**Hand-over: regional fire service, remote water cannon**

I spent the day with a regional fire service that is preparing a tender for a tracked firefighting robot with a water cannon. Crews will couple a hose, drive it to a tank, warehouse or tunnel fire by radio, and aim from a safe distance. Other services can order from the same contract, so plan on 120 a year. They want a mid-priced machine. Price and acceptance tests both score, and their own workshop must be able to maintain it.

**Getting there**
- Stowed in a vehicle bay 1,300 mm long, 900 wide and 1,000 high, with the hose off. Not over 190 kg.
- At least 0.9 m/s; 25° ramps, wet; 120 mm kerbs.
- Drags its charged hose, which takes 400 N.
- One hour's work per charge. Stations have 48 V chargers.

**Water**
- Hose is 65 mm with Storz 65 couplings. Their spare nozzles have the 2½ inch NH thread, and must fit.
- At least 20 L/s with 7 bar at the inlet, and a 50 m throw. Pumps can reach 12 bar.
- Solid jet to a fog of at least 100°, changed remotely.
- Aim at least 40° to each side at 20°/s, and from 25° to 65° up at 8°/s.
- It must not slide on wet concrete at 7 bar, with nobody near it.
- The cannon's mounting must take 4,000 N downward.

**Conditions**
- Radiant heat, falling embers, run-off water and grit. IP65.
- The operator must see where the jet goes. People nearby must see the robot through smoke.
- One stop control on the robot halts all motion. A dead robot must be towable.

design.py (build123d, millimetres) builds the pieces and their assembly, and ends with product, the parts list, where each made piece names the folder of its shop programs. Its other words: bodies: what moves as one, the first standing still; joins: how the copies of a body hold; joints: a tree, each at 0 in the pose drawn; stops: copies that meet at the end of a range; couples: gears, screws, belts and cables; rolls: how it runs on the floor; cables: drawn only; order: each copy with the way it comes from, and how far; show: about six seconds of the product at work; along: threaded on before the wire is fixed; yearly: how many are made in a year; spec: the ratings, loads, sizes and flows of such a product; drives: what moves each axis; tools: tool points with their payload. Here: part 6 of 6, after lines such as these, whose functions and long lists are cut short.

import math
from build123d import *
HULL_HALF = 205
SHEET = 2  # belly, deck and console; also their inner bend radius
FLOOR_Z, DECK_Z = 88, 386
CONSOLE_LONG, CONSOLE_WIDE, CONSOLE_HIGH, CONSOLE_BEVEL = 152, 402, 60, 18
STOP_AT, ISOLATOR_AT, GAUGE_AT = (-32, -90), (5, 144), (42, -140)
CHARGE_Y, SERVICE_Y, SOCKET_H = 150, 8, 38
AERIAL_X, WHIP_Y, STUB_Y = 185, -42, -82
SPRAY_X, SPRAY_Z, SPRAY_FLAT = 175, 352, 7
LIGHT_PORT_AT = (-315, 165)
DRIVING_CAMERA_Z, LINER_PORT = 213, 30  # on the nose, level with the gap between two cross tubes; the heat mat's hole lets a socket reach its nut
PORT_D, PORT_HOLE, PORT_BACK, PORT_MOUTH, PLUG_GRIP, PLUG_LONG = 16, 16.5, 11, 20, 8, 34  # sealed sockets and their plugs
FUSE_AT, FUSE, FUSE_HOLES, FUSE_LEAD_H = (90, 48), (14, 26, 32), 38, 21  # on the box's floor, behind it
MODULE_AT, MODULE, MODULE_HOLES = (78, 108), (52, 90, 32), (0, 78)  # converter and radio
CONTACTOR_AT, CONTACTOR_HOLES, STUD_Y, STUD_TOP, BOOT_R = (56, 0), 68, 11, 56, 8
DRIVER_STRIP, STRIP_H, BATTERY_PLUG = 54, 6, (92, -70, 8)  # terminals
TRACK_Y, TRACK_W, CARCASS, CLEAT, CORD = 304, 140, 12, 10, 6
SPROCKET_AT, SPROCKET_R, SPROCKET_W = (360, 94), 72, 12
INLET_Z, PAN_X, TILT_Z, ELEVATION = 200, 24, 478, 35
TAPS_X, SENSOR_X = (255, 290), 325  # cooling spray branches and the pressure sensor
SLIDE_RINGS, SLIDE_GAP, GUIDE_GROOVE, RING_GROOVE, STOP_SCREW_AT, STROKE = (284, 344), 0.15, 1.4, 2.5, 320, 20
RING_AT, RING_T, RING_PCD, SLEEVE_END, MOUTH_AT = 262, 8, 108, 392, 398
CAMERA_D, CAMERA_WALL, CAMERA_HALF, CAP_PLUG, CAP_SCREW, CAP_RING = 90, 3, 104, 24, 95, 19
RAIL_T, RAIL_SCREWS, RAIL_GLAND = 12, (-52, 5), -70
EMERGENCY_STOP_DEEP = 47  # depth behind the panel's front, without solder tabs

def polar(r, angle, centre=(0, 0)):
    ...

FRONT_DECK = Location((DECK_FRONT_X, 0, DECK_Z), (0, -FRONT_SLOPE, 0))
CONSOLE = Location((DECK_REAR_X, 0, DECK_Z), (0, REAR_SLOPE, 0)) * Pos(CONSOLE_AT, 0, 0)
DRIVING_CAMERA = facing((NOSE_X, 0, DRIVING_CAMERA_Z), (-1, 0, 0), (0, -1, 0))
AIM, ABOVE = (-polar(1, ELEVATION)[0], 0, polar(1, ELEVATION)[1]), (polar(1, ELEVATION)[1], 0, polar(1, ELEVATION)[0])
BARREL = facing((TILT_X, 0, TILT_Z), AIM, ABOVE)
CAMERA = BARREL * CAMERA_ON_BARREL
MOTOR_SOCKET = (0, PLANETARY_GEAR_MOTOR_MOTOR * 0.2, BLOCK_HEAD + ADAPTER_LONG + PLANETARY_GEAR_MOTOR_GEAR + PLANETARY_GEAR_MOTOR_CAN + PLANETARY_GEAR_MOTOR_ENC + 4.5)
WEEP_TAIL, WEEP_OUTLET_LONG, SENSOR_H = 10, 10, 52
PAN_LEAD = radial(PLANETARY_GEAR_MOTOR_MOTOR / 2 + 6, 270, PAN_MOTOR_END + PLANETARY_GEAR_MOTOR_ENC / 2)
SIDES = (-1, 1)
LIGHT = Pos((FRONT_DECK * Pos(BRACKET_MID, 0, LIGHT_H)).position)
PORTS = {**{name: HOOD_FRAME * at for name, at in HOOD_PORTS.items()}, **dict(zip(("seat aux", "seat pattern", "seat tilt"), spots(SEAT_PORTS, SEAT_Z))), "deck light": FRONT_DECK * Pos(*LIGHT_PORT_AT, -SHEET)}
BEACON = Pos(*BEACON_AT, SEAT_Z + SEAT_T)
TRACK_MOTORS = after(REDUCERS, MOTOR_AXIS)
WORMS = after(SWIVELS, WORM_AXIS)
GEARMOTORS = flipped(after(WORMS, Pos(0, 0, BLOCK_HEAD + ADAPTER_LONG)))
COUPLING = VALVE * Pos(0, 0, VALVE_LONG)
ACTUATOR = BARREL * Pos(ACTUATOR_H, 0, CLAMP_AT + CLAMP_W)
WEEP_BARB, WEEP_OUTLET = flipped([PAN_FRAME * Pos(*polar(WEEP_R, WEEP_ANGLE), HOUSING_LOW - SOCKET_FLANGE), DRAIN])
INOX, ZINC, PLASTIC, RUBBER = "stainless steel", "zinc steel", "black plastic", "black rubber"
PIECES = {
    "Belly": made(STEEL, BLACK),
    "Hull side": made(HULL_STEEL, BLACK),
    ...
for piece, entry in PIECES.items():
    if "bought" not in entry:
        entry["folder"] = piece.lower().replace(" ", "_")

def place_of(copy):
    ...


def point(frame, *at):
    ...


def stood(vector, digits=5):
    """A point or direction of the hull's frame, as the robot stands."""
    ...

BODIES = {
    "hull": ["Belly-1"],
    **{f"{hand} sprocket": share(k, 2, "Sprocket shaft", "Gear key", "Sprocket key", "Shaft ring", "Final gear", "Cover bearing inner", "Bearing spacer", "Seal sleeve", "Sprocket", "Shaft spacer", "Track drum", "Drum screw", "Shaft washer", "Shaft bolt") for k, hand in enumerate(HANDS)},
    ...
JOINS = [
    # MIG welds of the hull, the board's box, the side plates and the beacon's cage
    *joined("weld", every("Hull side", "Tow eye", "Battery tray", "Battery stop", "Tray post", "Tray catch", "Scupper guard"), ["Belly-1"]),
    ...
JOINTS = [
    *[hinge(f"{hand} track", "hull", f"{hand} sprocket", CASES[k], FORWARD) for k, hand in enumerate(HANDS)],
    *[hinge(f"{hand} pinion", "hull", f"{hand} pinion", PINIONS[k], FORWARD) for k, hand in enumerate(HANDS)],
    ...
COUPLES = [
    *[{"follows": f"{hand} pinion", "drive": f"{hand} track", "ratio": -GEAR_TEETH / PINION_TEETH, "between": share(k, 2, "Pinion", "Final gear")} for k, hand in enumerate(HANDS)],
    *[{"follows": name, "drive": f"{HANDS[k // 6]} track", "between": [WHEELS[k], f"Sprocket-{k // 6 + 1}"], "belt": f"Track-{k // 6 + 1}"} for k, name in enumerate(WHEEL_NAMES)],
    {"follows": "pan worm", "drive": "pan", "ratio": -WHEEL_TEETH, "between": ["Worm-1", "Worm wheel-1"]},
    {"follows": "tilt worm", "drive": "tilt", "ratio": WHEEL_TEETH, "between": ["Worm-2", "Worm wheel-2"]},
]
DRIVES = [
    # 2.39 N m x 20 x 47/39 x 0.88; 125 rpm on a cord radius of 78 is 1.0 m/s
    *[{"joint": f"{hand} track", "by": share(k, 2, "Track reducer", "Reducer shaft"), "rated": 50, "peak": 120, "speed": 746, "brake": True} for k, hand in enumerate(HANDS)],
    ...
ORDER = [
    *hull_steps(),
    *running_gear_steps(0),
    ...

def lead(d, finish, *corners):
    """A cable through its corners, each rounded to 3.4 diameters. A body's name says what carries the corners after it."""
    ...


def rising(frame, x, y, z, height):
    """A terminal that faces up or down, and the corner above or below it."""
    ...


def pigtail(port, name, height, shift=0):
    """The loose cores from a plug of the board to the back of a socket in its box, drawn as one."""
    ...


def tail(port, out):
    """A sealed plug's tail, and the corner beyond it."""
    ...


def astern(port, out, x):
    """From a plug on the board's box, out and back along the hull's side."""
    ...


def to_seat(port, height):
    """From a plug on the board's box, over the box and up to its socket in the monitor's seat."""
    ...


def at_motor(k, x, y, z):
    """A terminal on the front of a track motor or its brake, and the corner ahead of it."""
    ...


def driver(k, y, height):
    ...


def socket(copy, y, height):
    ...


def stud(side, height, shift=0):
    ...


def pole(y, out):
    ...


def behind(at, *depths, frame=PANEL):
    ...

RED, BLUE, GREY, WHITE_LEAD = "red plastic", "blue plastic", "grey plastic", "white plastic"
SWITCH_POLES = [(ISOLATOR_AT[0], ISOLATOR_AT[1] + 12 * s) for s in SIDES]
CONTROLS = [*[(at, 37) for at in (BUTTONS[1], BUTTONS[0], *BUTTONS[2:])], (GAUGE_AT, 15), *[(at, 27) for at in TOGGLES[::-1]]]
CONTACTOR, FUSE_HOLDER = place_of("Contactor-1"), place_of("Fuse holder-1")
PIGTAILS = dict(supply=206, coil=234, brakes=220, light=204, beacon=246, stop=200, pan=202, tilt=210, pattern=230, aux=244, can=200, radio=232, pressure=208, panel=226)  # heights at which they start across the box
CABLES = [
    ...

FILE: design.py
    lead(7, RED, *behind(SWITCH_POLES[1], 45, 150), (190, 156, 235), (40, 75, 197), *stud(1, 197, 3.5)[::-1]),
    lead(6, RED, *stud(-1, 187), (0, -84, 187), *driver(0, -24, 187)[::-1]),
    lead(6, RED, point(CONTACTOR, BOOT_R, -STUD_Y, STUD_TOP - 6), (16, -STUD_Y, 159), (16, 26, 182), (16, 84, 182), *driver(1, -24, 182)[::-1]),
    lead(6, RUBBER, *pole(-6, 20), (-140, -96, 268), *driver(0, -12, 268)[::-1]),
    lead(6, RUBBER, *pole(6, 24), (-180, -64, 268), *driver(1, -12, 268)[::-1]),
    *[lead(5, finish, *pole(-17 + 3 * s, 70 + 2 * s), (-70 + 3 * s, -150, 310 + 3 * s), (160, -150, 310 + 3 * s), (205 - 3 * s, -60, 262 + 3 * s), (205 - 3 * s, 172, 262 + 3 * s), point(CONSOLE, 37, 172 + 3 * s, -70 + 3 * s),
           *[point(CONSOLE, u, CHARGE_Y + 3 * s, SOCKET_H) for u in (37, CONSOLE_LONG / 2 - 18)]) for s, finish in zip(SIDES, (RED, RUBBER))],
    lead(6, RED, point(CONTACTOR, BOOT_R, STUD_Y, STUD_TOP - 6), (32, STUD_Y, 159), (32, -52, 172), *socket("Converter-1", 22, 172)[::-1]),
    lead(6, RUBBER, *driver(0, 27, 180), *socket("Converter-1", -22, 180)[::-1]),
    lead(6, RED, *stud(1, 193, -4), point(FUSE_HOLDER, 2, -FUSE[1] / 2, FUSE_LEAD_H)),
    lead(4, RED, *astern("fuse", 36, -23), *[point(FUSE_HOLDER, 0, y, FUSE_LEAD_H) for y in (100, FUSE[1] / 2)]),
    lead(7, GREY, *astern("supply", 26, 5), *socket("Converter-1", 8, 208)[::-1]),
    lead(5, GREY, *astern("coil", 36, 22), (22, -39, 208), *[point(CONTACTOR, *polar(r, -45), 29) for r in (55, 24)]),
    *[lead(12, RUBBER, *driver(k, 4, 282), *at_motor(k, 46, 20, 140)) for k in (0, 1)],
    lead(4, GREY, *astern("brakes", 33, 40), (120, -150, 250), (165, -100, 250), (165, -100, 326), *at_motor(0, 0, 38, 184)),
    lead(4, GREY, *[point(motor, -38, 0, 196) for motor in TRACK_MOTORS]),
    lead(4, BLUE, *tail("can", 38), (-49, 164, 180), *driver(1, 27, 180)[::-1]),
    lead(4, BLUE, *driver(1, 18, 220), (-15, 126, 220), (-15, -126, 220), *driver(0, 18, 220)[::-1]),
    lead(5, BLUE, *astern("service", 52, 150), (235, 32, 245), point(CONSOLE, 40, 32, -30), *[point(CONSOLE, u, SERVICE_Y, SOCKET_H) for u in (40, CONSOLE_LONG / 2 - 14)]),
    lead(4, GREY, *astern("pressure", 59, 170), (238, 38, 228), (300, 20, 275), (300, 20, 310), *rising(place_of("Pressure sensor-1"), 0, 0, SENSOR_H, 310)[::-1]),
    lead(4, GREY, *astern("radio", 45, 5), *socket("Radio-1", 25, 208)[::-1]),
    lead(4, GREY, point(DRIVING_CAMERA, 0, 0, -12), *[(x, y, DRIVING_CAMERA_Z) for x, y in ((-449, 0), (-449, 172), (-390, 172))], (-190, 178, 165), (-1, 178, 165), *rising(place_of("Radio-1"), -6, -15, MODULE[2] + STRIP_H, 165)[::-1]),
    *[lead(3, RUBBER, (AERIAL_X, y, DECK_Z - 12), (AERIAL_X, y, z), (120, 95, z), *socket("Radio-1", at, z)[::-1]) for y, z, at in ((WHIP_Y, 254, -8), (STUB_Y, 262, 8))],
    lead(5, GREY, *astern("stop", 44, 110), *behind(STOP_AT, 190, EMERGENCY_STOP_DEEP)),
    lead(6, GREY, *astern("panel", 52, 190), (228, -40, 250), *behind(CONTROLS[0][0], 85, CONTROLS[0][1])),
    *[lead(2.5, GREY, *behind((a[0] + 3, a[1] - 3), deep_a, 50), *behind(b, 50, deep_b)) for (a, deep_a), (b, deep_b) in zip(CONTROLS, CONTROLS[1:])],
    lead(6, RUBBER, *tail("light", 42), point(FRONT_DECK, LIGHT_PORT_AT[0], -168, -35), *behind((0, 0), 35 - SHEET, PORT_BACK, frame=PORTS["deck light"])),
    lead(6, RUBBER, *tail("deck light", 28), *[point(LIGHT, x, y, 12) for x, y in ((66, LIGHT_PORT_AT[1]), (66, 105), (38, 105))]),
    lead(4, GREY, *astern("beacon", 40, 50), *rising(BEACON, 0, 0, -18, 234)[::-1]),
    lead(6, GREY, *tail("pan", 23), (-155, 149, 265), *behind((0, 0), -20, 0, frame=GEARMOTORS[0] * PAN_LEAD)),
    *[lead(d, GREY, *to_seat(port, height)) for port, d, height in (("aux", 6, 282), ("pattern", 6, 280), ("tilt", 6.5, 294))],
    *[pigtail(name, name, height) for name, height in PIGTAILS.items()],
    pigtail("fuse", "coil", 200, 4),
    pigtail("service", "can", 220, 4),
    # Above the seat these three hang in loops that are long enough for every pan and tilt; their plugs are wired on once they are through the glands
    lead(6.5, RUBBER, *tail("seat tilt", 58), "turret", *[point(WORMS[1], *at) for at in ((75, 0, -60), (31, 0, 40), (31, 0, 210), (48, 8, 266), (48, 8, 306), (*MOTOR_SOCKET[:2], 306), MOTOR_SOCKET)]),
    lead(6, WHITE_LEAD, *tail("seat pattern", 40), (-45, -70, 520), "barrel", point(BARREL, 112, -70, 20), *[point(ACTUATOR, 0, y, 55) for y in (-46, -15)]),
    lead(6, WHITE_LEAD, *tail("seat aux", 20), (-50, -108, 480), (-50, -108, 555), "barrel", *[point(CAMERA, *at) for at in ((-112, 0, RAIL_GLAND), (0, 0, RAIL_GLAND), (0, 0, CAMERA_HALF - CAP_PLUG - 60))]),
    # Hoses of the cooling sprays, 8 mm bore
    *[lead(12, RUBBER, (x, 0, INLET_Z + 44), (x, 0, z), *via, (SPRAY_X, s * 115, SPRAY_Z), (SPRAY_X, s * (HULL_HALF - 20.5), SPRAY_Z)) for x, z, via, s in zip(TAPS_X, (312, 325), ([], [(220, 30, 345)]), SIDES)],
    # The weep hose, 4 mm bore, falls all the way from the pan swivel to the tail, where a worn seal shows by its drip
    lead(6, RUBBER, *rising(WEEP_BARB, 0, 0, 4, 150), *behind((0, 0), -36, -WEEP_OUTLET_LONG, frame=WEEP_OUTLET)),
]

ROLL = 400
ROLL_TURN = round(math.degrees(ROLL / (SPROCKET_R + CORD)))

product = {
    "name": "Tracked firefighting water cannon robot",
    "yearly": 120,
    "pieces": PIECES,
    "bodies": BODIES,
    "joins": JOINS,
    "joints": JOINTS,
    "couples": COUPLES,
    "drives": DRIVES,
    "stops": [{"joint": "pattern", "at": at, "between": ["Sleeve stop-1", "Nozzle body-1"]} for at in (-STROKE, 0)],
    "rolls": {"along": stood((-1, 0, 0)), "wheels": []},  # the wheels run on the tracks, and only those on the floor
    "tools": [{"on": "Pattern sleeve-1", "at": stood(point(BARREL, 0, 0, MOUTH_AT)), "payload_kg": 2}],  # the water in the barrel
    "cables": CABLES,
    "order": ORDER,
    "show": [
        {"move": {"roll": ROLL, "left track": ROLL_TURN, "right track": ROLL_TURN}, "seconds": 1.5},
        {"move": {"pan": 40, "tilt": 30}, "seconds": 1.3},
        {"light": True, "seconds": 0.3},
        {"move": {"pattern": -STROKE}, "seconds": 0.6},
        {"move": {"pan": -40, "tilt": -10}, "seconds": 1.8},
        {"move": {"pan": 0, "tilt": 0, "pattern": 0}, "seconds": 1.2},
    ],
    "spec": {
        "grams": 146500,
        "size": [760, None, 800],
        "volts": 48,
        "ip": 65,
        "run_hours": 1,
        "loads": [{"on": "Outlet-1", "newtons": 1600, "way": stood(-Vector(AIM))}, {"on": "Monitor seat-1", "newtons": 4000, "way": [0, 0, -1]}, {"on": "Valve body-1", "newtons": 400, "way": stood((1, 0, 0))}, {"in": "Feed pipe-1", "bar": 12},
                  # Tension and rated pull astern on an idler, and half the weight at 2 g on one road wheel
                  {"on": "Idler-1", "newtons": 2400, "way": stood((0.91, 0, -0.42))}, {"on": "Road wheel-2", "newtons": 1600, "way": [0, 0, 1]}],
        "flows": [{"of": "water", "bar": 8, "in": stood(point(COUPLING, 0, 0, 200)), "out": stood(point(BARREL, 47, 0, SLEEVE_END - 8)), "open": {"valve": 0}, "shut": {"valve": 90}}],
    },
}
